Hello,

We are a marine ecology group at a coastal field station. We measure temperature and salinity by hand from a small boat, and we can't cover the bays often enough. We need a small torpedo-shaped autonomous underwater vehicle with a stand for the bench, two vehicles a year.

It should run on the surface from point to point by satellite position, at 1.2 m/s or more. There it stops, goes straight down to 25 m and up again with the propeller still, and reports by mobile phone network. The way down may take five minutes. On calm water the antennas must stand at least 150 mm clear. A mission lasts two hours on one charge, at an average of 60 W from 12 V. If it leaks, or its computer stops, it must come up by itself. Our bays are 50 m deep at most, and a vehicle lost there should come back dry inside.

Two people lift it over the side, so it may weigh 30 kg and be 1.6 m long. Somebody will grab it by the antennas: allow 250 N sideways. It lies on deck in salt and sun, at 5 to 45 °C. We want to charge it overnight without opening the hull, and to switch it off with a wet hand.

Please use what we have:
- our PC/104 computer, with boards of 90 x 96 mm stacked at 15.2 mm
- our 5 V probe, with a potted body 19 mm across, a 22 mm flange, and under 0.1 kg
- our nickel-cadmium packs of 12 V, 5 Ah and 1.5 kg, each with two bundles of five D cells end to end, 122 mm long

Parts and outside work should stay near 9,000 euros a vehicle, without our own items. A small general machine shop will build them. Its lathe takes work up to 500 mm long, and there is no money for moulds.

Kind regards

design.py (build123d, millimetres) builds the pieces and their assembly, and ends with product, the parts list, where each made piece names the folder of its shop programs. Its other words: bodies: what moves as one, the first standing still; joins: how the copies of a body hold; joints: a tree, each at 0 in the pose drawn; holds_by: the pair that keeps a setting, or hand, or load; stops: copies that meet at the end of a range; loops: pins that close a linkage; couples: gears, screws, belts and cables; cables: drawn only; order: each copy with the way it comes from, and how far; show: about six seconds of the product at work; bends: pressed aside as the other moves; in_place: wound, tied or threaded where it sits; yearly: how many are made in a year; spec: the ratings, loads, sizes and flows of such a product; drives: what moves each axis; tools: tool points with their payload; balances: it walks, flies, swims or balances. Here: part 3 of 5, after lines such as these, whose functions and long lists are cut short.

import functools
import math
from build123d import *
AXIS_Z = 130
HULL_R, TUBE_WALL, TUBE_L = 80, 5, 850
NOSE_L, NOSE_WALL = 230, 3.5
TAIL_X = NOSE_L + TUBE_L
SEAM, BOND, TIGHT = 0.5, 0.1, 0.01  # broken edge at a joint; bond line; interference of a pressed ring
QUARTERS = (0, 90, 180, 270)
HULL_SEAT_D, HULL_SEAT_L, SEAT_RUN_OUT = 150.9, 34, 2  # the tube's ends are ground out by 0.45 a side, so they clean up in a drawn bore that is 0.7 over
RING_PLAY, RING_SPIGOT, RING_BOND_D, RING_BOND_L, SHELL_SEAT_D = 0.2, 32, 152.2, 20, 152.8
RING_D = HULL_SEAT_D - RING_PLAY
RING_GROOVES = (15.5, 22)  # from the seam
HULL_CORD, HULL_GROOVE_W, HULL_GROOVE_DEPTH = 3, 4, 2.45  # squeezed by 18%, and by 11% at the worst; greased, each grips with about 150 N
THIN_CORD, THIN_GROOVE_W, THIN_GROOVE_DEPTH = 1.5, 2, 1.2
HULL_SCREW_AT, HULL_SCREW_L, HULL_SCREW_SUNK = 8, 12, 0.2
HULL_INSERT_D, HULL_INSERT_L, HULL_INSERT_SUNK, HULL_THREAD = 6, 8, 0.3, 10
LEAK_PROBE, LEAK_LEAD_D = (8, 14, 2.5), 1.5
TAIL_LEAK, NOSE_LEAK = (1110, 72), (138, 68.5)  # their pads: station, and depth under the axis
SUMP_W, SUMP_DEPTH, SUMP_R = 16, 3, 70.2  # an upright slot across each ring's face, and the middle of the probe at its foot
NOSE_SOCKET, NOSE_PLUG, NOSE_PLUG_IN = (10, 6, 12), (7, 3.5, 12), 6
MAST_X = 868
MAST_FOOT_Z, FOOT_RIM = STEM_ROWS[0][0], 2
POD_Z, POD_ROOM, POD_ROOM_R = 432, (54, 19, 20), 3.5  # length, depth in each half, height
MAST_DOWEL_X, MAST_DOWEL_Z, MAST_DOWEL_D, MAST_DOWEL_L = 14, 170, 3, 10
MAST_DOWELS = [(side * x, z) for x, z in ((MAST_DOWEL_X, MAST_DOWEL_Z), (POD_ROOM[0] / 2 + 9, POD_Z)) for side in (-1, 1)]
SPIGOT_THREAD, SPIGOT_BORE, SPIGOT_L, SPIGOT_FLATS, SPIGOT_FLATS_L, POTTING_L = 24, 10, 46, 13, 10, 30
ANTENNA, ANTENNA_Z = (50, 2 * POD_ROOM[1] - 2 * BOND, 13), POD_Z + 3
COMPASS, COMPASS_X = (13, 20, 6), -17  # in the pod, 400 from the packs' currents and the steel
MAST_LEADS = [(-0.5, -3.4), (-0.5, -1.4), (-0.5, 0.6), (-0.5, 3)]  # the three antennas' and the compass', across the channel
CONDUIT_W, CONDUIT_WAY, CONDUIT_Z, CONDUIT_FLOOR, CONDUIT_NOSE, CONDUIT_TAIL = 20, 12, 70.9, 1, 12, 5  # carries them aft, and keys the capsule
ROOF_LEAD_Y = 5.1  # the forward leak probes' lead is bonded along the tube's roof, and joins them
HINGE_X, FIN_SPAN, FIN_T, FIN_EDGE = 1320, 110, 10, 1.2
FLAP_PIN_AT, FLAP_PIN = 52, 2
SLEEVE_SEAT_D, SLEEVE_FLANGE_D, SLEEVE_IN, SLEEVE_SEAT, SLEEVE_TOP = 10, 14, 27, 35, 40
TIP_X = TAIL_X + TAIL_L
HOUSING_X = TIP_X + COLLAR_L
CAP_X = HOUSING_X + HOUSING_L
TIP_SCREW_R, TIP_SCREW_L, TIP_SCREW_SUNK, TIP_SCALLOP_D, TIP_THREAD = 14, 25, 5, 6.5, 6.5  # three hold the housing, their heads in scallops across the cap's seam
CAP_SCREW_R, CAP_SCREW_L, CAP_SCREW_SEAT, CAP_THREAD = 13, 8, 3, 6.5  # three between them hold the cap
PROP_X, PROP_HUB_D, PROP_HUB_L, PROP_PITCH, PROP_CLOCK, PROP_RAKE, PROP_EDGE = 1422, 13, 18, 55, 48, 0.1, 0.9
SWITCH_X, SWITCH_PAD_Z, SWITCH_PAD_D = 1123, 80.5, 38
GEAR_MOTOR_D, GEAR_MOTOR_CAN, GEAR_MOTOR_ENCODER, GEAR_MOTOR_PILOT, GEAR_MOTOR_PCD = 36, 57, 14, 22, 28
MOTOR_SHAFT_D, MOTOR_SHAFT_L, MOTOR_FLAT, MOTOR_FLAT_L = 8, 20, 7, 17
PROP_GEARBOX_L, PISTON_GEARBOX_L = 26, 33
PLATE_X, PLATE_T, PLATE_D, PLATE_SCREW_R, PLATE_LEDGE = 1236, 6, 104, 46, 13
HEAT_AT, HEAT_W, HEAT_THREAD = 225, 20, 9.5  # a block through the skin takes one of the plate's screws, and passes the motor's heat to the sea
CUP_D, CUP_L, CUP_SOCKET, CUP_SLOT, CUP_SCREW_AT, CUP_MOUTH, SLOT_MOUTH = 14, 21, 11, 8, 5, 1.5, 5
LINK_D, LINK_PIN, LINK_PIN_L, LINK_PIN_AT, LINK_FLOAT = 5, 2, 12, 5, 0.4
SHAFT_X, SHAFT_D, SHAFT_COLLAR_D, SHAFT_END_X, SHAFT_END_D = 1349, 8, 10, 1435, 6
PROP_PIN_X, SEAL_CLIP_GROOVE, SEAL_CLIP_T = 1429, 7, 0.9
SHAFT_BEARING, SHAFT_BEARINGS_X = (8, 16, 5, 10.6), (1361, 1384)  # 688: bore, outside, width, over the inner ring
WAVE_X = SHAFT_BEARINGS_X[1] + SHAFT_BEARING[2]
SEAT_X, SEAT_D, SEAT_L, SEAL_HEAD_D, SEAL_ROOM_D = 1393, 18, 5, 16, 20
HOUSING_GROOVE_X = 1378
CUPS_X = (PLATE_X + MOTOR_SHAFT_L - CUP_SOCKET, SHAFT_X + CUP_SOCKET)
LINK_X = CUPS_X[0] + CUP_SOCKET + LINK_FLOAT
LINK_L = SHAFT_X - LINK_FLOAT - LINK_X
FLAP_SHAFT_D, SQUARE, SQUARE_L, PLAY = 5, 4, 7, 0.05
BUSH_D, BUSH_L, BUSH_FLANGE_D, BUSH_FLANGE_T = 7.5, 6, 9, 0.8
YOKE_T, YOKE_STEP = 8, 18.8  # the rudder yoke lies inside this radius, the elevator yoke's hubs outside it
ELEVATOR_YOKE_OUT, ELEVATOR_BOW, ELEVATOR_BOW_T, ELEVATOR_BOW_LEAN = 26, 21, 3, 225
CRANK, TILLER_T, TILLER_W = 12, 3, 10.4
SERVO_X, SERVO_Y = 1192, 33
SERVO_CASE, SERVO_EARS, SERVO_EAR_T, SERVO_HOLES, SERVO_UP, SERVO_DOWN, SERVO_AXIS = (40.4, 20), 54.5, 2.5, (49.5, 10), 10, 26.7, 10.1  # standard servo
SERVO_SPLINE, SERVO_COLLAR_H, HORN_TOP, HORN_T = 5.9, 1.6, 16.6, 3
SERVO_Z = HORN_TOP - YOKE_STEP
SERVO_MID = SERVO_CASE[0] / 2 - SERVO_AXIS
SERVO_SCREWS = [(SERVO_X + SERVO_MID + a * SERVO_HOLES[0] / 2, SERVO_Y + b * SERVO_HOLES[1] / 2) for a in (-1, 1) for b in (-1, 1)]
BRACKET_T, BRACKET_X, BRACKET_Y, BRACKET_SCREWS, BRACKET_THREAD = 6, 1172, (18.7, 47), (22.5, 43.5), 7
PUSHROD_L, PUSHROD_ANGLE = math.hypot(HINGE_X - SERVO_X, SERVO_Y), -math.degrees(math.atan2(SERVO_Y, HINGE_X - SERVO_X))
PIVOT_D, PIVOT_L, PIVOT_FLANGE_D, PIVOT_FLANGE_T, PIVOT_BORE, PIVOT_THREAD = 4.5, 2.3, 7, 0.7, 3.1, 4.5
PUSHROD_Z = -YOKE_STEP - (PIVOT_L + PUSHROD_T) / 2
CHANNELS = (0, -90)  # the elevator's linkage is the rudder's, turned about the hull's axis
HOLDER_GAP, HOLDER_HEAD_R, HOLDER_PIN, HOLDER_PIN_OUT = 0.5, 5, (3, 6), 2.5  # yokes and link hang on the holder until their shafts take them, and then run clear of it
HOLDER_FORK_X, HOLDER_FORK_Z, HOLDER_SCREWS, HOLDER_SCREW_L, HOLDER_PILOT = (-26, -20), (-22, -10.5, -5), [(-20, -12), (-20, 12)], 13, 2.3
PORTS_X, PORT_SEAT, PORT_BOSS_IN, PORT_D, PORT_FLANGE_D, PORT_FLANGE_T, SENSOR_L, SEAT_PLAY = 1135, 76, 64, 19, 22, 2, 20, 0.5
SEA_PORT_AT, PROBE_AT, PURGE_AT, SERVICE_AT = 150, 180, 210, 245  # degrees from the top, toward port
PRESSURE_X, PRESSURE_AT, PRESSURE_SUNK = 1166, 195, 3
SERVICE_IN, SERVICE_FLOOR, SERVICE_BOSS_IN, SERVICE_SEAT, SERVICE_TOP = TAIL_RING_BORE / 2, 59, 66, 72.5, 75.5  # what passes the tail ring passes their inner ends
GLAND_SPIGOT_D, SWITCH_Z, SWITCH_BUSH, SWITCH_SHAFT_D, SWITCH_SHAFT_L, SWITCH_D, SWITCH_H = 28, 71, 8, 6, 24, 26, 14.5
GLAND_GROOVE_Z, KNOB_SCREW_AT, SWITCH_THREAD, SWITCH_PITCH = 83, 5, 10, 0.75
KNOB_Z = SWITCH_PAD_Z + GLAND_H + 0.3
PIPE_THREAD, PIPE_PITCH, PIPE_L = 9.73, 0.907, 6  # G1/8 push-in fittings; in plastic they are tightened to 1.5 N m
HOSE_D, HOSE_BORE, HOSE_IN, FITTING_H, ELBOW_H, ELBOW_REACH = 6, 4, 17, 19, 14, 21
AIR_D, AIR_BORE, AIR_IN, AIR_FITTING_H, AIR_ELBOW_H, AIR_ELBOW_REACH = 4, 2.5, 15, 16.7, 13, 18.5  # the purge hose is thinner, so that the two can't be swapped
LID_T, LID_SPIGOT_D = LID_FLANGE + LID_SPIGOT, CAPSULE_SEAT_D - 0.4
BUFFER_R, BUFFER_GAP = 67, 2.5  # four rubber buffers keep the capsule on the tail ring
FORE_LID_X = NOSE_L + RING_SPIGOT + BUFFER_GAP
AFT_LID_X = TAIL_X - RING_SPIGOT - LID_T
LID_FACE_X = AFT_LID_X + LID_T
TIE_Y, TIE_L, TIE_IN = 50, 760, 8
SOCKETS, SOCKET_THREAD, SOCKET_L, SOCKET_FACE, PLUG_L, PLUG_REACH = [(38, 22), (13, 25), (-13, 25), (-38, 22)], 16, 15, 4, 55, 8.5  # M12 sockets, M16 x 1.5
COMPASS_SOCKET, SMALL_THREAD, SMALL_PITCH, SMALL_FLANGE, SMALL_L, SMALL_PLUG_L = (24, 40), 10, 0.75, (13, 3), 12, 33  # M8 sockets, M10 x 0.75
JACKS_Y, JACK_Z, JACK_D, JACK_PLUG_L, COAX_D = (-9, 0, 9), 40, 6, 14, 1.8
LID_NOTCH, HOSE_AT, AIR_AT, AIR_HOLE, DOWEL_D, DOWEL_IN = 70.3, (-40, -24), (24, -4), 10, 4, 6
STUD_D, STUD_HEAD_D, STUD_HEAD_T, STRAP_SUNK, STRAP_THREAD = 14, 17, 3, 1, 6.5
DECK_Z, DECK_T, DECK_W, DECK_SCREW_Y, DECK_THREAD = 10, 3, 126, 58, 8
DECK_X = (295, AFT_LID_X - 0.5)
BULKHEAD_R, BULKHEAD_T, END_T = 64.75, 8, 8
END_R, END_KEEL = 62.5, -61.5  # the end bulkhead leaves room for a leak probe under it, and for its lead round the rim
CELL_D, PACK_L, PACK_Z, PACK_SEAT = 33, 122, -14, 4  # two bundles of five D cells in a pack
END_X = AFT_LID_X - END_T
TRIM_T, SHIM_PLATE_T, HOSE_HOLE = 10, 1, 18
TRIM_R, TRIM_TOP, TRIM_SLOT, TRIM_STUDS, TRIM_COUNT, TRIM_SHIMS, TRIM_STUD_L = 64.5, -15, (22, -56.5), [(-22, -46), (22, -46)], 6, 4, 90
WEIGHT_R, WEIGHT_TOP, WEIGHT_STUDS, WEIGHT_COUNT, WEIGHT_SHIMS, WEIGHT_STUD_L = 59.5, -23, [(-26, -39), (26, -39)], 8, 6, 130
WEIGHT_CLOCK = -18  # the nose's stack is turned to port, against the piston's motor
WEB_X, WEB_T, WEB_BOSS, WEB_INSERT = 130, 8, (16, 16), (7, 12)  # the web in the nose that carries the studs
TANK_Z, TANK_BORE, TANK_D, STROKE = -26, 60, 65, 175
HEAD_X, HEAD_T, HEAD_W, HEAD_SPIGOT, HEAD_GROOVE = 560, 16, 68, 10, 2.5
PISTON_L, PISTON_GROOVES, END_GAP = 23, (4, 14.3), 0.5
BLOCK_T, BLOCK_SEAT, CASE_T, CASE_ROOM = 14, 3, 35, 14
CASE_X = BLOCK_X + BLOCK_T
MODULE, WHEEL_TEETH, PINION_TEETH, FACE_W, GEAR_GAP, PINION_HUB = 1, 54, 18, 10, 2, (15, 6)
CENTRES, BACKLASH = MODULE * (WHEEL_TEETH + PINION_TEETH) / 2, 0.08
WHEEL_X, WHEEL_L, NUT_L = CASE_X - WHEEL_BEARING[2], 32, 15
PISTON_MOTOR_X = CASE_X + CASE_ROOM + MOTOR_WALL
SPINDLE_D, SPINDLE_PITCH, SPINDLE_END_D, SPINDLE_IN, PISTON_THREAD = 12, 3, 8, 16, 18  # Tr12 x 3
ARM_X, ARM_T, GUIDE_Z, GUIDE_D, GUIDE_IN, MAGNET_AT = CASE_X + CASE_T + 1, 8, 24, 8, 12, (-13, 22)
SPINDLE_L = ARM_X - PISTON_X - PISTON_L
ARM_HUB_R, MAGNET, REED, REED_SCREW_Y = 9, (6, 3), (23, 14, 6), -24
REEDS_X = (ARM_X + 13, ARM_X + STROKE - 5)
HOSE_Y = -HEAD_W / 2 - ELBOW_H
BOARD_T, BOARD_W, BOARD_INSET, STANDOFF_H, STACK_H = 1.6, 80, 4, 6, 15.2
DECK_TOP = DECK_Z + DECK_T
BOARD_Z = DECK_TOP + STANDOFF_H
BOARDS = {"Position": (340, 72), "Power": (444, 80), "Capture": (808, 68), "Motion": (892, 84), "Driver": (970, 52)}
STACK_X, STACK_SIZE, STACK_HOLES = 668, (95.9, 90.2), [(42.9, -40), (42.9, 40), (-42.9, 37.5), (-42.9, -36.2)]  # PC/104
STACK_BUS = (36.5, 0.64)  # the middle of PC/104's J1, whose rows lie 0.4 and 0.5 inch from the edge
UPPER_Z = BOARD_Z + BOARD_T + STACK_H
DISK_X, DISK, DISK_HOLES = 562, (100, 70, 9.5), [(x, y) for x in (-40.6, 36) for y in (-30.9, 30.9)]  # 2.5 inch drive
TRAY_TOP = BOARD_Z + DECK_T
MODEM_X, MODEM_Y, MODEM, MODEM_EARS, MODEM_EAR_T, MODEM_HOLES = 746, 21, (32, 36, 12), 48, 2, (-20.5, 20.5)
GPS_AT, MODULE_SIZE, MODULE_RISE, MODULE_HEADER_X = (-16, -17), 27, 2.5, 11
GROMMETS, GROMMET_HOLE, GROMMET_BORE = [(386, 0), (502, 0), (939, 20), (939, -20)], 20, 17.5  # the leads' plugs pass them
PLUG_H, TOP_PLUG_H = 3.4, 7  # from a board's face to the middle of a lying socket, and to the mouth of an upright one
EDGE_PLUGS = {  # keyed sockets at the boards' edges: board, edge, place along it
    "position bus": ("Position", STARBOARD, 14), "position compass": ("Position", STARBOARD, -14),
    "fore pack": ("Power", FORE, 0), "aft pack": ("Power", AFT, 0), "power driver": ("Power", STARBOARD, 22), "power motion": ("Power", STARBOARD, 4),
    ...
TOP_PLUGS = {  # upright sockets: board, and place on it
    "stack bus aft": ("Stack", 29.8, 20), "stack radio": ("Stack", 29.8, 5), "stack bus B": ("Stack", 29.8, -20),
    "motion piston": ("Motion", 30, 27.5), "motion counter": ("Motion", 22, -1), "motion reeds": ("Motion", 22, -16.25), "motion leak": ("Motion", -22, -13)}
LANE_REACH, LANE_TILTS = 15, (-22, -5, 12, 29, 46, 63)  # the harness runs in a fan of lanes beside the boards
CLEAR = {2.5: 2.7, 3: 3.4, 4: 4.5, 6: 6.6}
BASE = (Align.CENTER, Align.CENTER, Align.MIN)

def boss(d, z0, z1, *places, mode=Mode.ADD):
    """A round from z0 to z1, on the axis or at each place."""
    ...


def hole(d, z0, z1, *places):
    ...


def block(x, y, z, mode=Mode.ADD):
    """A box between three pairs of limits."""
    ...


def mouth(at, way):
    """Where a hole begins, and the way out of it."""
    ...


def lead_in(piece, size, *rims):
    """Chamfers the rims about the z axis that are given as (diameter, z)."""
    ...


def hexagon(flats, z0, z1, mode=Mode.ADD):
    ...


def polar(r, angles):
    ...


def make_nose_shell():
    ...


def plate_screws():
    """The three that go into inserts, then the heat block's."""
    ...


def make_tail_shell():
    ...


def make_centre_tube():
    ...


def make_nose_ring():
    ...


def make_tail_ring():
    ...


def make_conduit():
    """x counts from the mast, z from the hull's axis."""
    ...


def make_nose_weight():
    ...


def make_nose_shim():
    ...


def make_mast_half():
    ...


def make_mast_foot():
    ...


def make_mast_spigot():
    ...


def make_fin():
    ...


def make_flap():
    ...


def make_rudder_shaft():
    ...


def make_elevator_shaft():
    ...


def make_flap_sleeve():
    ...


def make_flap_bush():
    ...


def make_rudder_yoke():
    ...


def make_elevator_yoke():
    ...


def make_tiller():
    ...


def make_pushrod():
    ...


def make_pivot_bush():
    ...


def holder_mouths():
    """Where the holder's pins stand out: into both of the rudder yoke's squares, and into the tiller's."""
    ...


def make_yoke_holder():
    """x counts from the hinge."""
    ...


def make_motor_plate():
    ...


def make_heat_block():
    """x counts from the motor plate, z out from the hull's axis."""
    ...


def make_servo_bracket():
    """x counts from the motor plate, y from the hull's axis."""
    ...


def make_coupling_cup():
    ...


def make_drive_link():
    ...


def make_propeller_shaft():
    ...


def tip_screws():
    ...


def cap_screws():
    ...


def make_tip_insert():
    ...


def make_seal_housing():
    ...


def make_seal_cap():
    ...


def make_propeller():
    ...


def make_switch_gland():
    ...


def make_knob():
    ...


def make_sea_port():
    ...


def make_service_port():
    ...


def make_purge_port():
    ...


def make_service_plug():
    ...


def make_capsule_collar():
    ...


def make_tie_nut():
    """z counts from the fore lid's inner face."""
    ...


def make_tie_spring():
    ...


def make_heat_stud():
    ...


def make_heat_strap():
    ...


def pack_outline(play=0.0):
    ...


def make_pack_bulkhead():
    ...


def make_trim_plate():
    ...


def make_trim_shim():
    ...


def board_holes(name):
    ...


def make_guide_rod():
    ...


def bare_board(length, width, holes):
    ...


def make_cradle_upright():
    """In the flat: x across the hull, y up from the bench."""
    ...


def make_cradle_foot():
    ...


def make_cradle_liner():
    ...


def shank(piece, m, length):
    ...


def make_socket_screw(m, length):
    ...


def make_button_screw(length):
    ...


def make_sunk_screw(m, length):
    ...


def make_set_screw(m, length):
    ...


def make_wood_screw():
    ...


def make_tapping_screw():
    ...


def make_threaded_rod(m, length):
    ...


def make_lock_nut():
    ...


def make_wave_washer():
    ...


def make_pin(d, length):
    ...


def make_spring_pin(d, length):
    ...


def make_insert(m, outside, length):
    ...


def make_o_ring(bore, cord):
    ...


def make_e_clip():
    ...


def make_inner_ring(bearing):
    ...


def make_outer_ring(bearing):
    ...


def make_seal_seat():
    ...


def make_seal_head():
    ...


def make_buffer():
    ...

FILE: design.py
def make_potting():
    with BuildPart() as potting:  # poured round the leads in the spigot, so that a broken mast lets no water in
        boss(SPIGOT_BORE - PLAY, 0, POTTING_L)
        hole(COAX_D, 0, POTTING_L, *MAST_LEADS[:3])
        hole(2.5, 0, POTTING_L, MAST_LEADS[3])
    return potting.part


def pipe_stud():
    boss(PIPE_THREAD, -PIPE_L, 0)
    hexagon(13, 0, 5)


@functools.cache
def make_hose_fitting(d=HOSE_D, depth=HOSE_IN, height=FITTING_H):
    with BuildPart() as fitting:
        pipe_stud()
        boss(d + 5.8, 5, height - 2.5)
        boss(d + 4, 5, height)
        hole(0.75 * d, -PIPE_L, height)
        hole(d, height - depth, height)
    return fitting.part


def make_hose_elbow(d=HOSE_D, depth=HOSE_IN, height=ELBOW_H, reach=ELBOW_REACH):
    arm, body = mouth((0, 0, height), (1, 0, 0)), d + 6.8
    with BuildPart() as elbow:
        pipe_stud()
        boss(body, 5, height + body / 2)
        boss(d + 6, 0, reach, arm)
        hole(0.7 * d, -PIPE_L, height + 0.4 * d)
        hole(0.7 * d - 0.2, 0, reach, arm)
        hole(d, reach - depth, reach, arm)
    return elbow.part


def make_hose(*corners, d=HOSE_D, bore=HOSE_BORE):
    with BuildPart() as hose:  # z counts from the hull's axis
        with BuildLine() as way:
            FilletPolyline(*corners, radius=3.5 * d)
        with BuildSketch(Plane(way.line @ 0, z_dir=way.line % 0)):
            Circle(d / 2)
            Circle(bore / 2, mode=Mode.SUBTRACT)
        sweep()
    return hose.part


def make_tank_hose():
    return make_hose((HEAD_X + HEAD_T / 2 + ELBOW_REACH - HOSE_IN, HOSE_Y, TANK_Z), (CASE_X + 70, HOSE_Y, TANK_Z), (CASE_X + 130, *HOSE_AT), (AFT_LID_X - FITTING_H + HOSE_IN, *HOSE_AT))


def make_purge_hose():
    (z, y), = polar(SERVICE_IN - AIR_ELBOW_H, [-PURGE_AT])
    start, end = LID_FACE_X + AIR_FITTING_H, PORTS_X - AIR_ELBOW_REACH  # its coil pays out when the tail is drawn back
    return make_hose((start - AIR_IN, *AIR_AT), (start + 33, *AIR_AT), (start + 33, -20, -6), (start + 5, -20, -32), (start + 5, y, z), (end + AIR_IN, y, z), d=AIR_D, bore=AIR_BORE)

def make_sea_hose():
    (z, y), = polar(PORT_BOSS_IN - ELBOW_H, [-SEA_PORT_AT])
    start, end, side = LID_FACE_X + FITTING_H, PORTS_X + ELBOW_REACH, (-44, 0)  # the loop pays out when the tail is drawn back, and the elbow swivels
    return make_hose((start - HOSE_IN, *HOSE_AT), (start + 9, *HOSE_AT), (start + 58, *side), (end + 22, *side), (end + 22, y, z), (end - HOSE_IN, y, z))


# ---------------------------------------------------------------- Bought: drives
def motor_length(gearbox):
    return gearbox + GEAR_MOTOR_CAN + GEAR_MOTOR_ENCODER


def make_gear_motor(gearbox):
    end = -motor_length(gearbox)
    with BuildPart() as motor:
        boss(GEAR_MOTOR_D, -gearbox, 0)
        boss(GEAR_MOTOR_D - 0.4, end + GEAR_MOTOR_ENCODER, -gearbox)
        boss(GEAR_MOTOR_D - 4, end, -gearbox)
        boss(GEAR_MOTOR_PILOT, 0, 2.5)
        lead_in(motor, 0.4, (GEAR_MOTOR_D, 0), (GEAR_MOTOR_PILOT, 2.5))
        hole(3, -7, 0, *polar(GEAR_MOTOR_PCD / 2, [a + 45 for a in QUARTERS]))
        hole(MOTOR_SHAFT_D + 0.1, -7, 2.5)
    return motor.part


@functools.cache
def make_motor_shaft():
    with BuildPart() as shaft:
        boss(MOTOR_SHAFT_D, -7, MOTOR_SHAFT_L)
        lead_in(shaft, 0.4, (MOTOR_SHAFT_D, MOTOR_SHAFT_L))
        block((MOTOR_FLAT - MOTOR_SHAFT_D / 2, MOTOR_SHAFT_D), (-MOTOR_SHAFT_D, MOTOR_SHAFT_D), (MOTOR_SHAFT_L - MOTOR_FLAT_L, MOTOR_SHAFT_L), Mode.SUBTRACT)
    return shaft.part


def make_servo():
    with BuildPart() as servo:
        with Locations((-SERVO_MID, 0, -SERVO_DOWN)):
            Box(*SERVO_CASE, SERVO_UP + SERVO_DOWN, align=BASE)
        fillet(servo.edges().filter_by(Axis.Z), 1)
        with BuildSketch():
            with Locations((-SERVO_MID, 0)):
                RectangleRounded(SERVO_EARS, SERVO_CASE[1], 1.6)
                with GridLocations(*SERVO_HOLES, 2, 2):
                    Circle(2.2, mode=Mode.SUBTRACT)
        extrude(amount=SERVO_EAR_T)
        boss(13, SERVO_UP, SERVO_UP + SERVO_COLLAR_H)
        hole(SERVO_SPLINE + 0.1, SERVO_UP - 4, SERVO_UP + SERVO_COLLAR_H)
    return servo.part


def make_servo_horn():
    with BuildPart() as horn:  # the output spline with its aluminium arm and screw
        boss(SERVO_SPLINE, SERVO_UP - 4, HORN_TOP)
        boss(9, SERVO_UP + SERVO_COLLAR_H + 0.5, HORN_TOP)
        with BuildSketch(Plane.XY.offset(HORN_TOP - HORN_T)):
            with Locations((0, CRANK / 2)):
                SlotCenterToCenter(CRANK, 7, rotation=90)
        extrude(amount=HORN_T)
        boss(5.4, HORN_TOP, HORN_TOP + 1.5)
        hole(3, HORN_TOP - HORN_T, HORN_TOP, (0, CRANK))
    return horn.part


def make_spindle():
    with BuildPart() as spindle:  # rolled, with an M8 end for the piston and a flat for the arm
        shank(spindle, SPINDLE_END_D, SPINDLE_IN)
        boss(SPINDLE_D, 0, SPINDLE_L)
        boss(SPINDLE_END_D, SPINDLE_L, SPINDLE_L + ARM_T)
        lead_in(spindle, 0.4, (SPINDLE_END_D, SPINDLE_L + ARM_T))
        block((-SPINDLE_D, SPINDLE_END_D / 2 - MOTOR_FLAT), (-SPINDLE_D, SPINDLE_D), (SPINDLE_L + 1, SPINDLE_L + ARM_T), Mode.SUBTRACT)
    return spindle.part


# ---------------------------------------------------------------- Bought: electrics
def make_pack():
    with BuildPart() as pack:
        extrude(pack_outline(), PACK_L, dir=(0, 0, 1))
        fillet(pack.edges().filter_by(Axis.Z, reverse=True), 1)
    return pack.part


def make_computer():
    with BuildPart() as computer:
        add(bare_board(*STACK_SIZE, STACK_HOLES))
        with Locations(STACK_BUS):
            block((-2.6, 2.6), (-41, 41), (BOARD_T, BOARD_T + 11))  # bus socket, with its two rows of contacts
            for x in (-1.27, 1.27):
                block((x - 0.5, x + 0.5), (-40, 40), (BOARD_T + 4, BOARD_T + 11), Mode.SUBTRACT)
        block((-44, -39), (-23, 23), (BOARD_T, BOARD_T + 6))  # disk header
        block((14, 26), (-STACK_SIZE[1] / 2, -38), (BOARD_T, BOARD_T + 6))  # serial header
        block((-30, 6), (-4, 32), (BOARD_T, BOARD_T + 4))  # processor and its heat sink
        for x in range(-30, 6, 5):
            block((x, x + 1), (-4, 32), (BOARD_T + 4, BOARD_T + 10))
        block((-28, -2), (-34, -10), (BOARD_T, BOARD_T + 2.5))
        boss(20, BOARD_T, BOARD_T + 4.5, (17, 18))  # clock cell
    return computer.part


def make_disk():
    with BuildPart() as disk:
        Box(*DISK, align=BASE)
        fillet(disk.edges().filter_by(Axis.Z), 2)
        hole(60, DISK[2] - 0.4, DISK[2], (-15, 0))
        hole(3, 0, 4, *DISK_HOLES)
    return disk.part


def make_modem():
    with BuildPart() as modem:
        Box(*MODEM, align=BASE)
        Box(MODEM_EARS, 12, MODEM_EAR_T, align=BASE)
        hole(CLEAR[3], 0, MODEM_EAR_T, *[(x, 0) for x in MODEM_HOLES])
        boss(5, MODEM[2], MODEM[2] + 4)  # antenna socket
    return modem.part


def make_motor_driver():
    with BuildPart() as driver:
        add(bare_board(BOARDS["Driver"][1], BOARD_W, board_holes("Driver")))
        block((-16, 16), (-30, 10), (BOARD_T, BOARD_T + 5))  # bridge under its heat sink
        for x in range(-16, 16, 6):
            block((x, x + 2), (-30, 10), (BOARD_T + 5, BOARD_T + 20))
        boss(10, BOARD_T, BOARD_T + 16, (-8, 19), (8, 19))
        block((-17, 17), (BOARD_W / 2 - 9, BOARD_W / 2), (BOARD_T, BOARD_T + 10))  # terminals
        block((17, BOARDS["Driver"][1] / 2), (17, 30), (BOARD_T, BOARD_T + 10))
    return driver.part


def make_plug_on_module():
    half = MODULE_SIZE / 2
    with BuildPart() as module:  # stands on its own pin header
        block((MODULE_HEADER_X - 1.27, MODULE_HEADER_X + 1.27), (-11.4, 11.4), (0, MODULE_RISE))
        block((-half, half), (-half, half), (MODULE_RISE, MODULE_RISE + BOARD_T))
        block((-half + 2, half - 6), (-half + 2, half - 2), (MODULE_RISE + BOARD_T, MODULE_RISE + 5))
    return module.part


def make_reed_switch():
    length, width, height = REED
    with BuildPart() as reed:  # hangs from z = 0; its flange holds the screws
        block((-length / 2, length / 2), (width / 2, width + 0.5), (-height, 0))
        block((-length / 2, length / 2), (-3.5, width / 2), (-3, 0))
        hole(CLEAR[3], -3, 0, (-7, 0), (7, 0))
    return reed.part


def make_socket():
    with BuildPart() as socket:
        boss(SOCKET_THREAD, -SOCKET_L, 0)
        boss(20, 0, SOCKET_FACE)
        hole(12, SOCKET_FACE - 9, SOCKET_FACE)
        boss(8.4, SOCKET_FACE - 9, SOCKET_FACE - 0.5)
    return socket.part


def make_plug():
    with BuildPart() as plug:
        boss(12, 0, PLUG_REACH)
        boss(20, PLUG_REACH, 14)
        boss(19, 14, PLUG_L - 10)
        boss(17, PLUG_L - 10, PLUG_L)
        hole(8.7, 0, PLUG_REACH)
        hole(6.5, PLUG_L - 12, PLUG_L)
    return plug.part


def make_compass_socket():
    flange, thick = SMALL_FLANGE
    with BuildPart() as socket:
        boss(SMALL_THREAD, -SMALL_L, 0)
        boss(flange, 0, thick)
        hole(8, thick - 7, thick)
        boss(5.4, thick - 7, thick - 0.5)
    return socket.part


def make_compass_plug():
    with BuildPart() as plug:  # z = 0 is the socket's mouth
        boss(8, -6.5, 0)
        boss(12, 0, SMALL_PLUG_L - 8)
        boss(9, SMALL_PLUG_L - 8, SMALL_PLUG_L)
        hole(5.7, -6.5, 0)
    return plug.part


def make_charging_socket():
    (flange, thick), front = SMALL_FLANGE, SERVICE_FLOOR - SERVICE_IN
    with BuildPart() as socket:  # screwed in from behind
        boss(SMALL_THREAD, 0, front)
        boss(flange, -thick, 0)
        boss(6, -2 * thick, -thick)
        hole(8, 0, front)
        boss(5.4, 0, front - 0.5)
    return socket.part


def make_antenna_jack():
    with BuildPart() as jack:
        boss(JACK_D - BOND, -3, LID_T)
        boss(JACK_D + 2, LID_T, LID_T + 1)
        hole(3.5, LID_T - 3, LID_T + 1)
    return jack.part


def make_antenna_plug():
    with BuildPart() as plug:  # z = 0 is the lid's face
        boss(3.5, -3, 1)
        boss(5, 1, JACK_PLUG_L - 6)
        boss(3.4, JACK_PLUG_L - 6, JACK_PLUG_L)
    return plug.part


def make_potted_sensor(size):
    with BuildPart() as sensor:
        Box(*size, align=BASE)
        fillet(sensor.edges().filter_by(Axis.Z), 1)
    return sensor.part


def make_nose_socket():
    (width, height, length), (plug_w, plug_h, _) = NOSE_SOCKET, NOSE_PLUG
    with BuildPart() as socket:  # z = 0 is its mouth
        block((-width / 2, width / 2), (-height / 2, height / 2), (-length, 0))
        block((TIGHT - plug_w / 2, plug_w / 2 - TIGHT), (TIGHT - plug_h / 2, plug_h / 2 - TIGHT), (-NOSE_PLUG_IN, 0), Mode.SUBTRACT)
    return socket.part


def make_nose_plug():
    with BuildPart() as plug:
        Box(*NOSE_PLUG, align=BASE)
    return plug.part


def make_pod_antenna():
    with BuildPart() as antenna:
        Box(*ANTENNA)
        fillet(antenna.edges().filter_by(Axis.Z), 6)
    return antenna.part


def through_hull_body():
    boss(PORT_D, PORT_SEAT - SENSOR_L, PORT_SEAT)
    boss(PORT_FLANGE_D, PORT_SEAT, PORT_SEAT + PORT_FLANGE_T)


def make_pressure_sensor():
    with BuildPart() as sensor:
        through_hull_body()
        hole(15, PORT_SEAT + 1, PORT_SEAT + PORT_FLANGE_T)  # flush diaphragm
    return sensor.part


def make_probe():
    with BuildPart() as probe:
        through_hull_body()
        boss(12, PORT_SEAT, PORT_SEAT + 12)
        hole(5, -8, 8, mouth((0, 0, PORT_SEAT + 7.5), (1, 0, 0)))  # the conductivity cell
    return probe.part


def make_switch():
    with BuildPart() as switch:
        boss(SWITCH_D, -SWITCH_H, 0)
        boss(SWITCH_THREAD, 0, SWITCH_BUSH)
        hole(SWITCH_SHAFT_D + 0.1, -4, SWITCH_BUSH)
    return switch.part


def make_switch_shaft():
    with BuildPart() as shaft:
        boss(SWITCH_SHAFT_D, -4, SWITCH_SHAFT_L)
        lead_in(shaft, 0.5, (SWITCH_SHAFT_D, SWITCH_SHAFT_L))
        block((1.5, SWITCH_SHAFT_D), (-SWITCH_SHAFT_D, SWITCH_SHAFT_D), (SWITCH_SHAFT_L - 7, SWITCH_SHAFT_L), Mode.SUBTRACT)
    return shaft.part


# ---------------------------------------------------------------- Places: y and z count from the hull's axis
def level(x, y=0, z=0):
    return Pos(x, y, AXIS_Z + z)


def along(x, y=0, z=0):
    """For a piece whose z runs aft: its x points to starboard, its y up."""
    return level(x, y, z) * Plane.YZ.location


def ahead(x, y=0, z=0):
    return along(x, y, z) * Rot(0, 180, 0)


def radial(x, angle, r=0):
    """For a piece whose z points out of the hull, at an angle from the top toward port."""
    return level(x) * Rot(angle, 0, 0) * Pos(0, 0, r)


def channel(turn, x, y=0, z=0):
    """A place in the rudder's linkage, or in the elevator's."""
    return level(0) * Rot(turn, 0, 0) * Pos(x, y, z)


def across(z, r):
    """On a shaft or hub: z points out along its x."""
    return Pos(r, 0, z) * Rot(0, 90, 0)


FLIP = Rot(180, 0, 0)
FLAPS = (0, 180, 90, 270)  # rudders, then elevators
DIAGONALS = [a + 45 for a in QUARTERS]
FLAT_R = MOTOR_FLAT - MOTOR_SHAFT_D / 2
SERVOS = [channel(turn, SERVO_X, SERVO_Y, SERVO_Z) * Rot(0, 180, 0) for turn in CHANNELS]
PIVOTS = [channel(turn, x, y + CRANK, -YOKE_STEP) * FLIP for turn in CHANNELS for x, y in ((SERVO_X, SERVO_Y), (HINGE_X, 0))]
CUPS = [along(CUPS_X[0]), ahead(CUPS_X[1]) * Rot(0, 0, 180)]
STRAPS = [along(LID_FACE_X - STRAP_SUNK) * Rot(0, 0, turn) * Pos(TIE_Y, 0, 0) for turn in (180, 0)]
PINION_CLOCK = 180 / PINION_TEETH
PINION = along(CASE_X + GEAR_GAP, CENTRES, TANK_Z) * Rot(0, 0, PINION_CLOCK)
PISTON_MOTOR = ahead(PISTON_MOTOR_X, CENTRES, TANK_Z)
WHEEL_BEARINGS_X = (WHEEL_X, CASE_X + CASE_ROOM)
BOARD_TOP = BOARD_Z + BOARD_T
NOSE_STACK, NOSE_STACK_L = along(WEB_X) * Rot(0, 0, WEIGHT_CLOCK), WEIGHT_COUNT * TRIM_T + WEIGHT_SHIMS * SHIM_PLATE_T
NOSE_SOCKET_AT = NOSE_STACK * Pos(0, WEIGHT_TOP + NOSE_SOCKET[1] / 2, 0)
TRIM_FACES = [END_X - k * TRIM_T for k in range(TRIM_COUNT)] + [END_X - TRIM_COUNT * TRIM_T - k * SHIM_PLATE_T for k in range(TRIM_SHIMS + 1)]  # the aft face of each plate and shim, then of the nuts
TRIM_TIP_X = AFT_LID_X - END_GAP - TRIM_STUD_L
SEAMS, FORE_LID = (along(NOSE_L), ahead(TAIL_X)), ahead(FORE_LID_X + LID_T)
HULL_SCREWS = [(x, a) for x in (NOSE_L + HULL_SCREW_AT, TAIL_X - HULL_SCREW_AT) for a in QUARTERS]
LEAK_PROBES = [  # in the tail and the nose, in the nose ring and the tail ring, and at the capsule's two ends
    *[level(x, 0, -r) for x, r in (TAIL_LEAK, NOSE_LEAK)], *[seam * Pos(0, -SUMP_R, RING_SPIGOT - SUMP_DEPTH) * Rot(0, 0, 90) for seam in SEAMS],
    ahead(DECK_X[0], 0, LEAK_PROBE[0] / 2 - TRIM_R) * Rot(0, 0, 90), level(END_X + END_T / 2, 0, END_KEEL) * FLIP]


# ---------------------------------------------------------------- Harness
def plug_place(name):
    """The middle of an edge socket's mouth on its board."""
    board, edge, place = EDGE_PLUGS[name]
    length, width = STACK_SIZE if board == "Stack" else (BOARDS[board][1], BOARD_W)
    return (edge[0] * length / 2, place) if edge[0] else (place, edge[1] * width / 2)


def plug(name, out=0):
    """A socket's mouth in the hull, or a point so far before it."""
    board, edge, _ = EDGE_PLUGS[name]
    middle, z = (STACK_X, UPPER_Z) if board == "Stack" else (BOARDS[board][0], BOARD_Z)
    return Vector(plug_place(name)) + (middle, 0, z + BOARD_T + PLUG_H) + Vector(edge) * out


def top_plug(name, up=0, shift=0):
    """An upright socket's mouth in the hull, or a point so far over it."""
    board, x, y = TOP_PLUGS[name]
    middle, z = (STACK_X, UPPER_Z) if board == "Stack" else (BOARDS[board][0], BOARD_Z)
    return Vector(middle + x, y + shift, z + BOARD_T + TOP_PLUG_H + up)


def lane(number, side, x):
    (y, z), = polar(LANE_REACH, [LANE_TILTS[number]])
    return Vector(x, side * (BOARD_W / 2 + y), BOARD_TOP + PLUG_H + z)


def onto_lane(name, number):
    return [plug(name), lane(number, EDGE_PLUGS[name][1][1], plug(name).X)]


def off_lane(name, number):
    return onto_lane(name, number)[::-1]


def into_socket(k, x, shift=0):
    """From inside the capsule to the solder cups of one of the aft lid's sockets."""
    y, z = SOCKETS[k]
    return [(x, y, z + shift), (LID_FACE_X - SOCKET_L, y, z + shift)]


def out_of_plug(k, x, shift=0, aside=0):
    y, z = SOCKETS[k]
    return [(PLUG_X + PLUG_L - 12, y + aside, z + shift), (x, y + aside, z + shift)]


def round_the_hull(x, r, *angles):
    """Points so far from the axis, at angles from the top toward port."""
    return [(x, y, z) for z, y in polar(r, [-a for a in angles])]


def into_sensor(angle, back=PORT_SEAT - SENSOR_L, straight=18, x=PORTS_X):
    return [p for r in (back - straight, back) for p in round_the_hull(x, r, angle)]


def at_nose_socket(x, y, z):
    """A place that counts from the socket's mouth: across, up and aft."""
    return (NOSE_SOCKET_AT * Pos(x, y, z)).position - (0, 0, AXIS_Z)


def into_leak_socket(pin, up):
    return [top_plug("motion leak", up, 2.5 * pin), top_plug("motion leak", 0, 2.5 * pin)]


def hairpin(start, turn, out, back, end):
    """A service loop: aft along one line, and forward again along another."""
    return [(start, *out), (turn, *out), (turn, *back), (end, *back)]


def along_the_roof(x, y, drop):
    """From x along the conduit, and down the aft lid's pocket."""
    z, pocket = CONDUIT_Z + CONDUIT_FLOOR + 1.4, LID_FACE_X - 2.5
    return [(x, y, z), (pocket, y, z), (pocket, y, drop)]


def down_the_mast(k, drop):
    return along_the_roof(MAST_X + MAST_LEADS[k][0], MAST_LEADS[k][1], drop)


def lead(d, colour, *corners):
    """A cable from corner to corner, bent at 3.4 diameters."""
    points = [Vector(p) + (0, 0, AXIS_Z) for p in corners]
    ways = [(b - a).normalized() for a, b in zip(points, points[1:])]
    stops = [(points[0], ways[0])]
    for corner, before, after in zip(points[1:], ways, ways[1:]):
        half = math.radians(before.get_angle(after) / 2)
        if half > 0.01:
            leg, rise = 3.4 * d * math.tan(half), 3.4 * d * (1 / math.cos(half) - 1)
            stops += [(corner - before * leg, before), (corner + (after - before).normalized() * rise, (before + after).normalized()), (corner + after * leg, after)]
    stops.append((points[-1], ways[-1]))
    return {"d": d, "finish": f"{colour} plastic", "through": [["hull", [round(v, 3) for v in at], [round(v, 4) for v in way]] for at, way in stops]}


PLUG_X = LID_FACE_X + SOCKET_FACE - PLUG_REACH
MOTOR_CAP_X = PLATE_X - motor_length(PROP_GEARBOX_L) + GEAR_MOTOR_ENCODER / 2
SERVO_LEAD = (SERVO_X - SERVO_AXIS, SERVO_Y, SERVO_Z + SERVO_DOWN - 4)


def harness():
    pack_top, modem_top, pod_floor = PACK_Z + CELL_D / 2, DECK_TOP + MODEM[2], POD_Z - POD_ROOM[2] / 2
    (piston_x, piston_y), (reeds_x, reeds_y) = GROMMETS[2:]
    encoder_x, reed_y, reed_z = PISTON_MOTOR_X + motor_length(PISTON_GEARBOX_L) - GEAR_MOTOR_ENCODER / 2, REED_SCREW_Y + 11, DECK_Z - REED[2] / 2
    gps = (BOARDS["Position"][0] + GPS_AT[0], GPS_AT[1])
    servo_x, servo_y, servo_z = SERVO_LEAD
    compass_y, compass_z = MAST_LEADS[3][1], pod_floor + COMPASS[2] - 1.3
    (socket_y, socket_z), compass_plug_x = COMPASS_SOCKET, LID_FACE_X + SMALL_FLANGE[1] + SMALL_PLUG_L
    (probe_l, probe_w, probe_t), (tail_x, tail_r), (nose_x, nose_r) = LEAK_PROBE, TAIL_LEAK, NOSE_LEAK
    fore_sump, aft_sump, sump_top = NOSE_L + RING_SPIGOT - probe_t / 2, LID_FACE_X + probe_t / 2, probe_l / 2 - SUMP_R
    fore_probe, aft_probe, socket_back = DECK_X[0] - probe_t / 2, END_X + END_T / 2, -NOSE_SOCKET[2]
    return [
        # supply
        *[lead(2.6, colour, (x, y, pack_top), (x, y, plug(name).Z), plug(name) + (0, y, 0)) for (x, _), name in zip(GROMMETS, ("fore pack", "aft pack")) for colour, y in (("red", 1.5), ("black", -1.5))],
        *[lead(1.5, "white", (x, y, pack_top), (x, y, plug(name).Z), plug(name, 8), plug(name)) for (x, _), name, y in zip(GROMMETS, ("fore thermistor", "aft thermistor"), (-5, 5))],
        lead(3.5, "red", *onto_lane("power driver", 0), *off_lane("driver power", 0)),
        lead(3.5, "red", *onto_lane("power motion", 1), *off_lane("motion power", 1)),
        lead(3, "red", *onto_lane("power stack", 3), lane(3, -1, DISK_X), plug("stack power", 20), plug("stack power")),
        lead(3, "black", *onto_lane("power switch", 0), lane(0, -1, 1004), *into_socket(2, 1004, -1.5)),
        # buses and serial lines
        lead(3, "violet", *onto_lane("position bus", 3), lane(3, 1, DISK_X), plug("stack bus fore", 20), plug("stack bus fore")),
        *[lead(3, "violet", top_plug(name), top_plug(name, 10.3), top_plug(name, 10.3) + (20, 0, 0), (732, side * 30, 44), (752, side * 41, 31), lane(3, side, 772), *off_lane(end, 3))
          for name, side, end in (("stack bus aft", 1, "motion bus"), ("stack bus B", -1, "capture bus"))],
        lead(2.5, "grey", top_plug("stack radio"), top_plug("stack radio", 8.6), (MODEM_X - 10, 8, top_plug("stack radio", 8.6).Z), (MODEM_X - 10, 8, modem_top)),
        lead(2, "grey", (STACK_X + 20, -STACK_SIZE[1] / 2, BOARD_TOP + 3), lane(1, -1, STACK_X + 20), lane(1, -1, MODEM_X), (MODEM_X, -MODEM_Y - MODEM[1] / 2, modem_top - 3)),
        lead(0.9, "grey", (DISK_X + DISK[0] / 2, 0, TRAY_TOP + 3), (STACK_X - 44, 0, TRAY_TOP + 3)),  # the flat cable
        lead(2.5, "green", *onto_lane("position compass", 5), lane(5, 1, 985), (1010, socket_y + 1, socket_z), (LID_FACE_X - SMALL_L, socket_y + 1, socket_z)),
        # drives and sensors inside the capsule
        lead(3, "grey", *onto_lane("motion driver", 3), *off_lane("driver signal", 3)),
        lead(3.5, "red", plug("driver motor"), plug("driver motor", 7), *into_socket(0, 1018)),
        lead(3, "orange", *onto_lane("motion servos", 4), lane(4, 1, 1008), *into_socket(1, 1008, 1.6)),
        lead(2.5, "grey", *onto_lane("capture analogue", 2), lane(2, 1, 1000), (1006, 28, DECK_TOP + 3), *into_socket(1, 1016, -1.6)),
        lead(2.5, "grey", *onto_lane("motion encoder", 4), lane(4, -1, 1010), *into_socket(2, 1010, 1.5)),
        lead(2.5, "blue", *onto_lane("motion pressure", 1), lane(1, -1, 998), *into_socket(3, 1016, -1.5)),
        lead(2.5, "blue", *onto_lane("capture probe", 2), lane(2, -1, 998), *into_socket(3, 1016, 1.5)),
        *[lead(2.5, colour, (encoder_x, start, top), (encoder_x, start, -1), (x, y, -1), (x, y, top_plug(name, 14).Z), top_plug(name, 14), top_plug(name))
          for colour, name, (start, top), (x, y) in (("red", "motion piston", (CENTRES + 3, TANK_Z + 15.7), (piston_x + 2, piston_y + 5)),
                                                     ("grey", "motion counter", (CENTRES - 3, TANK_Z + 15.7), (piston_x - 2, piston_y + 2)))],
        *[lead(2, "black", (x - side * REED[0] / 2, reed_y, reed_z), (x - side * 22, reed_y, reed_z), (x - side * 36, reeds_y - 3, reed_z), (reeds_x + side * 14, reeds_y - 3 + side * 1.3, 0),
               (reeds_x, reeds_y - 3 + side * 1.3, 0), (reeds_x, reeds_y - 3 + side * 1.3, top_plug("motion reeds", 12).Z), top_plug("motion reeds", 12, side * 1.3), top_plug("motion reeds", 0, side * 1.3))
          for x, side in zip(REEDS_X, (-1, 1))],
        # leak probes in the capsule, and the forward ones' lead from the compass socket
        *[lead(LEAK_LEAD_D, "blue", *way) for way in (
            [(fore_probe, 0, probe_l - TRIM_R), (fore_probe, 0, -30), lane(5, -1, fore_probe), lane(5, -1, 845), *into_leak_socket(-1, 14)],
            [(aft_probe, probe_w / 2, END_KEEL - probe_t / 2), *round_the_hull(aft_probe, END_R + 1.5, *range(195, 265, 15), 262), (990, 58, -8), (piston_x + 25, piston_y - 4, -3),
             (piston_x + 3, piston_y - 4, -3), (piston_x + 3, piston_y - 4, top_plug("motion leak", 19).Z), *into_leak_socket(1, 19)],
            [(LID_FACE_X - SMALL_L, socket_y - 1.3, socket_z), (1010, socket_y - 1.3, socket_z), (985, 16, 51), (900, -13, 51), *into_leak_socket(0, 23.4)])],
        # leak probes in the nose; their plug's lead has a loop, so that the nose can be drawn 100 off
        *[lead(LEAK_LEAD_D, "blue", *way, at_nose_socket(x, 0, socket_back - 8), at_nose_socket(x, 0, socket_back)) for x, way in (
            (2, [(nose_x, probe_w / 2, probe_t / 2 - nose_r), *round_the_hull(nose_x, 66, *range(195, 290, 15)), (nose_x, 40, 25), (WEB_X - 20, 20, 0)]),
            (-2, [(fore_sump, 0, sump_top), (fore_sump, 0, -56), (fore_sump, 30, -10), (WEB_X - 20, 4, -4)]))],
        lead(LEAK_LEAD_D, "blue", at_nose_socket(0, 0, NOSE_PLUG[2] - NOSE_PLUG_IN), at_nose_socket(0, 0, 20), *hairpin(175, 240, (-10, 5), (-10, 30), 150), (150, ROOF_LEAD_Y, 52), (fore_sump, ROOF_LEAD_Y, 52),
             *along_the_roof(fore_sump, ROOF_LEAD_Y, 54), (1062, ROOF_LEAD_Y + 2, 53.2), (1070, 22, 49), (1098, 16, 50), (1098, socket_y + 1.3, socket_z), (compass_plug_x, socket_y + 1.3, socket_z)),
        # from the pod: each lead ends in a loop, so that its plug hangs outside the tube while the capsule slides; from the lid's jacks they run forward again
        *[lead(COAX_D, "black", (MAST_X + x, y, ANTENNA_Z - ANTENNA[2] / 2), *down_the_mast(k, 52.4), (1058, y, 52.4), (1080, jack, 52.4), (1080, jack, JACK_Z), (LID_FACE_X + JACK_PLUG_L, jack, JACK_Z))
          for k, ((x, y), jack) in enumerate(zip(MAST_LEADS, JACKS_Y))],
        lead(2.5, "green", (MAST_X + COMPASS_X + COMPASS[0] / 2, compass_y, compass_z), (MAST_X + MAST_LEADS[3][0], compass_y, compass_z), *down_the_mast(3, 51), (1058, compass_y, 51),
             (1094, 4.5, 44), (1094, socket_y - 1, socket_z), (compass_plug_x, socket_y - 1, socket_z)),
        *[lead(COAX_D, "black", (AFT_LID_X - 3, y, JACK_Z), (AFT_LID_X - 15, y, JACK_Z), (AFT_LID_X - 45, y, 57), (x + 40, y, 57), (x, end_y, 57), (x, end_y, z))
          for y, (x, end_y, z) in zip(JACKS_Y, [(MODEM_X, -MODEM_Y, modem_top + 4), (*gps, BOARD_TOP + MODULE_RISE + 5), (MODEM_X, MODEM_Y, modem_top + 4)])],
        # in the tail: each lead runs aft and back, so that the tail can be drawn 100 off to reach the plugs
        lead(4, "black", *out_of_plug(0, 1112), *hairpin(1145, 1205, (34, 38), (5, 33), MOTOR_CAP_X), (MOTOR_CAP_X, 5, 15.2)),
        lead(2.5, "grey", *out_of_plug(2, 1108, -1.4), *hairpin(1140, 1205, (-24, 30), (-5, 28), MOTOR_CAP_X), (MOTOR_CAP_X, -5, 15.2)),
        lead(2.5, "black", *out_of_plug(2, 1106, 1.4), *hairpin(1135, 1195, (-20, 46), (-2, 42), SWITCH_X), (SWITCH_X, -2, SWITCH_Z - SWITCH_H)),
        lead(2, "red", *out_of_plug(2, 1104, 0, 2.2), (1126, 10, 24), *hairpin(1146, 1200, (13, 42), (19, 28), 1135), (1135, 20, 6), *into_sensor(SERVICE_AT, SERVICE_IN - 2 * SMALL_FLANGE[1], 12)),
        lead(2.5, "orange", *out_of_plug(1, 1110, 1.4), (1125, 42, 12), *hairpin(1150, 1205, (53, 10), (49, 29), 1160), (1160, servo_y, servo_z), SERVO_LEAD),
        lead(2.5, "orange", *out_of_plug(1, 1106, -1.4), (1116, 24, 0), (1142, 34, -4), *hairpin(1158, 1205, (44, -36), (30, -48), 1160), (1160, servo_z, -servo_y), (servo_x, servo_z, -servo_y)),
        lead(2.5, "blue", *out_of_plug(3, 1112, 1.4), *hairpin(1140, 1200, (-44, 24), (-30, 12), 1126), (1126, -12, -22), *into_sensor(PROBE_AT)),
        lead(2.5, "blue", *out_of_plug(3, 1108, -1.4), *hairpin(1135, 1210, (-52, 14), (-31, 1), 1145), (1145, -6, -26),
             *into_sensor(PRESSURE_AT, PORT_SEAT - SENSOR_L - PRESSURE_SUNK, 20, PRESSURE_X)),
        lead(LEAK_LEAD_D, "blue", *out_of_plug(3, 1104, 0, -2.3), *hairpin(1125, 1190, (-57, 18), (-57, 6), tail_x - 4), (tail_x - 4, -50, -16), (tail_x, 0, -50), (tail_x, 0, probe_t - tail_r)),
        lead(LEAK_LEAD_D, "blue", (aft_sump, 0, sump_top), (aft_sump, 0, -50), (tail_x - 5, 4, -50), (tail_x, 4, probe_t - tail_r))]


if __name__ == "__main__":
    fin, flap, sleeve, bush, mast_half = make_fin(), make_flap(), make_flap_sleeve(), make_flap_bush(), make_mast_half()
    rudder_shaft, elevator_shaft, pushrod, pivot_bush = make_rudder_shaft(), make_elevator_shaft(), make_pushrod(), make_pivot_bush()
    bracket, cup, stud, strap, bulkhead = make_servo_bracket(), make_coupling_cup(), make_heat_stud(), make_heat_strap(), make_pack_bulkhead()
    weight, trim_plate, upright, foot, liner = make_nose_weight(), make_trim_plate(), make_cradle_upright(), make_cradle_foot(), make_cradle_liner()
    nose_shim, trim_shim, collar = make_nose_shim(), make_trim_shim(), make_capsule_collar()
    service_plug, tie_nut, tie_spring, guide_rod = make_service_plug(), make_tie_nut(), make_tie_spring(), make_guide_rod()
    hull_screw, motor_screw, wood_screw = make_sunk_screw(4, HULL_SCREW_L), make_sunk_screw(3, 12), make_wood_screw()

    assembly = Compound(children=[
        # Outer hull
        along(NOSE_L) * make_centre_tube(),  # Centre tube-1
        along(0) * make_nose_shell(),  # Nose shell-1
        along(NOSE_L) * make_nose_ring(),  # Nose ring-1
        along(TAIL_X) * make_tail_shell(),  # Tail shell-1
        ahead(TAIL_X) * make_tail_ring(),  # Tail ring-1
        *[seam * Pos(0, 0, z + HULL_GROOVE_W / 2) * make_o_ring(HULL_SEAT_D - 2 * HULL_GROOVE_DEPTH, HULL_CORD) for seam in SEAMS for z in RING_GROOVES],  # Hull O-ring
        *[radial(x, a, RING_D / 2 - HULL_INSERT_SUNK) * make_insert(4, HULL_INSERT_D, HULL_INSERT_L) for x, a in HULL_SCREWS],  # Hull insert
        *[radial(x, a, HULL_R - HULL_SCREW_SUNK) * hull_screw for x, a in HULL_SCREWS],  # Hull screw
        level(MAST_X) * make_conduit(),  # Conduit-1
        *[NOSE_STACK * Pos(0, 0, k * TRIM_T) * weight for k in range(WEIGHT_COUNT)],  # Nose weight
        *[NOSE_STACK * Pos(0, 0, WEIGHT_COUNT * TRIM_T + k * SHIM_PLATE_T) * nose_shim for k in range(WEIGHT_SHIMS)],  # Nose shim
        *[NOSE_STACK * Pos(*p) * make_insert(6, *WEB_INSERT) for p in WEIGHT_STUDS],  # Weight insert
        *[NOSE_STACK * Pos(*p, WEIGHT_STUD_L - WEB_INSERT[1]) * make_threaded_rod(6, WEIGHT_STUD_L) for p in WEIGHT_STUDS],  # Weight stud
        *[NOSE_STACK * Pos(*p, NOSE_STACK_L) * make_lock_nut() for p in WEIGHT_STUDS],  # Weight nut
        *[ahead(NOSE_L + RING_SPIGOT, *p) * make_buffer() for p in polar(BUFFER_R, DIAGONALS)],  # Buffer
        *[place * make_potted_sensor(LEAK_PROBE) for place in LEAK_PROBES],  # Leak probe
        NOSE_SOCKET_AT * make_nose_socket(),  # Nose socket-1
        NOSE_SOCKET_AT * Pos(0, 0, -NOSE_PLUG_IN) * make_nose_plug(),  # Nose plug-1
        # Mast
        level(MAST_X) * make_mast_foot(),  # Mast foot-1
        level(MAST_X) * make_mast_spigot(),  # Mast spigot-1
        *[level(MAST_X) * Rot(0, 0, turn) * mast_half for turn in (0, 180)],  # Mast half
        *[level(MAST_X + x, MAST_DOWEL_L / 2, z) * Rot(90, 0, 0) * make_pin(MAST_DOWEL_D, MAST_DOWEL_L) for x, z in MAST_DOWELS],  # Mast dowel
        level(MAST_X, 0, ANTENNA_Z) * make_pod_antenna(),  # Antenna-1
        level(MAST_X + COMPASS_X, 0, POD_Z - POD_ROOM[2] / 2) * make_potted_sensor(COMPASS),  # Compass-1
        level(MAST_X, 0, MAST_FOOT_Z + SPIGOT_L - POTTING_L - 1) * make_potting(),  # Potting-1
        # Fins and flaps
        *[radial(HINGE_X, a) * fin for a in FLAPS],  # Fin
        *[radial(HINGE_X, a) * flap for a in FLAPS],  # Flap
        *[radial(HINGE_X, a) * sleeve for a in FLAPS],  # Flap sleeve
        *[radial(HINGE_X, a, SLEEVE_TOP) * bush for a in FLAPS],  # Flap bush
        *[radial(HINGE_X, a, SLEEVE_TOP - BUSH_L - THIN_GROOVE_W / 2) * make_o_ring(FLAP_SHAFT_D, THIN_CORD) for a in FLAPS],  # Flap O-ring
        *[radial(HINGE_X, a, FLAP_PIN_AT) * Pos(0, FIN_T / 2, 0) * Rot(90, 0, 0) * make_spring_pin(FLAP_PIN, FIN_T) for a in FLAPS],  # Flap pin
        *[radial(HINGE_X, a) * rudder_shaft for a in FLAPS[:2]],  # Rudder shaft
        *[radial(HINGE_X, a) * elevator_shaft for a in FLAPS[2:]],  # Elevator shaft
        level(HINGE_X) * make_rudder_yoke(),  # Rudder yoke-1
        channel(CHANNELS[1], HINGE_X) * Rot(0, 0, ELEVATOR_BOW_LEAN) * make_elevator_yoke(),  # Elevator yoke-1
        channel(CHANNELS[1], HINGE_X, 0, -YOKE_STEP) * make_tiller(),  # Tiller-1
        level(HINGE_X) * make_yoke_holder(),  # Yoke holder-1
        *[level(HINGE_X) * place * Pos(0, 0, HOLDER_PIN_OUT - HOLDER_PIN[1]) * make_pin(*HOLDER_PIN) for place in holder_mouths()],  # Holder pin
        *[ahead(PLATE_X, *p) * make_tapping_screw() for p in HOLDER_SCREWS],  # Holder screw
        *[channel(turn, SERVO_X, SERVO_Y + CRANK, PUSHROD_Z) * Rot(0, 0, PUSHROD_ANGLE) * pushrod for turn in CHANNELS],  # Pushrod
        *[place * pivot_bush for place in PIVOTS],  # Pivot bush
        *[place * Pos(0, 0, PIVOT_L + PIVOT_FLANGE_T) * make_button_screw(6) for place in PIVOTS],  # Pivot screw
        *[place * make_servo() for place in SERVOS],  # Servo
        *[place * make_servo_horn() for place in SERVOS],  # Servo horn
        *[channel(turn, x, y, SERVO_Z - SERVO_EAR_T) * FLIP * make_button_screw(8) for turn in CHANNELS for x, y in SERVO_SCREWS],  # Servo screw
        *[channel(turn, PLATE_X, 0, SERVO_Z) * bracket for turn in CHANNELS],  # Servo bracket
        *[channel(turn, PLATE_X + PLATE_T, y, SERVO_Z + BRACKET_T / 2) * Rot(0, 90, 0) * make_socket_screw(3, 12) for turn in CHANNELS for y in BRACKET_SCREWS],  # Bracket screw
        # Propeller drive
        along(PLATE_X) * make_motor_plate(),  # Motor plate-1
        *[ahead(PLATE_X + PLATE_T, *p) * make_insert(4, 5, 8) for p in plate_screws()[:3]],  # Plate insert
        radial(PLATE_X + PLATE_T, HEAT_AT) * make_heat_block(),  # Heat block-1
        *[ahead(PLATE_X, *p) * make_socket_screw(4, 14) for p in plate_screws()],  # Plate screw
        along(PLATE_X) * make_gear_motor(PROP_GEARBOX_L),  # Propeller motor-1
        along(PLATE_X) * make_motor_shaft(),  # Propeller motor shaft-1
        *[along(PLATE_X + PLATE_T, *p) * make_socket_screw(3, 12) for p in polar(GEAR_MOTOR_PCD / 2, DIAGONALS)],  # Motor screw
        *[place * cup for place in CUPS],  # Coupling cup
        *[place * across(CUP_SCREW_AT, FLAT_R + 4) * make_set_screw(4, 4) for place in CUPS],  # Cup screw
        along(LINK_X) * make_drive_link(),  # Drive link-1
        *[level(LINK_X + x, 0, -LINK_PIN_L / 2) * make_pin(LINK_PIN, LINK_PIN_L) for x in (LINK_PIN_AT, LINK_L - LINK_PIN_AT)],  # Link pin
        along(SHAFT_X) * make_propeller_shaft(),  # Propeller shaft-1
        *[along(x) * make_inner_ring(SHAFT_BEARING) for x in SHAFT_BEARINGS_X],  # Shaft bearing inner ring
        *[along(x) * make_outer_ring(SHAFT_BEARING) for x in SHAFT_BEARINGS_X],  # Shaft bearing outer ring
        along(WAVE_X) * make_wave_washer(),  # Wave washer-1
        along(TIP_X) * make_tip_insert(),  # Tip insert-1
        along(HOUSING_X) * make_seal_housing(),  # Seal housing-1
        along(HOUSING_GROOVE_X + THIN_GROOVE_W / 2) * make_o_ring(18.5, THIN_CORD),  # Housing O-ring-1
        along(SEAT_X) * make_seal_seat(),  # Seal seat-1
        along(SEAT_X + SEAT_L) * make_seal_head(),  # Seal head-1
        along(CAP_X) * make_e_clip(),  # Seal clip-1
        along(CAP_X) * make_seal_cap(),  # Seal cap-1
        *[along(CAP_X - TIP_SCREW_SUNK, *p) * make_socket_screw(3, TIP_SCREW_L) for p in tip_screws()],  # Tip screw
        *[along(CAP_X + CAP_SCREW_SEAT, *p) * make_socket_screw(2.5, CAP_SCREW_L) for p in cap_screws()],  # Cap screw
        along(PROP_X) * make_propeller(),  # Propeller-1
        along(PROP_PIN_X) * across(0, -6) * make_spring_pin(LINK_PIN, 12),  # Propeller pin-1
        # Through the tail's skin
        level(SWITCH_X) * make_switch_gland(),  # Switch gland-1
        level(SWITCH_X, 0, GLAND_GROOVE_Z + THIN_GROOVE_W / 2) * make_o_ring(SWITCH_SHAFT_D, THIN_CORD),  # Switch O-ring-1
        level(SWITCH_X, 0, SWITCH_Z) * make_switch(),  # Main switch-1
        level(SWITCH_X, 0, SWITCH_Z) * make_switch_shaft(),  # Switch shaft-1
        level(SWITCH_X, 0, KNOB_Z) * make_knob(),  # Knob-1
        level(SWITCH_X, 0, KNOB_Z) * across(KNOB_SCREW_AT, 1.5 + 8) * make_set_screw(3, 8),  # Knob screw-1
        radial(PORTS_X, SEA_PORT_AT) * make_sea_port(),  # Sea port-1
        radial(PORTS_X, PROBE_AT) * make_probe(),  # Probe-1
        radial(PRESSURE_X, PRESSURE_AT, -PRESSURE_SUNK) * make_pressure_sensor(),  # Pressure sensor-1
        radial(PORTS_X, SERVICE_AT) * make_service_port(),  # Service port-1
        radial(PORTS_X, PURGE_AT) * make_purge_port(),  # Purge port-1
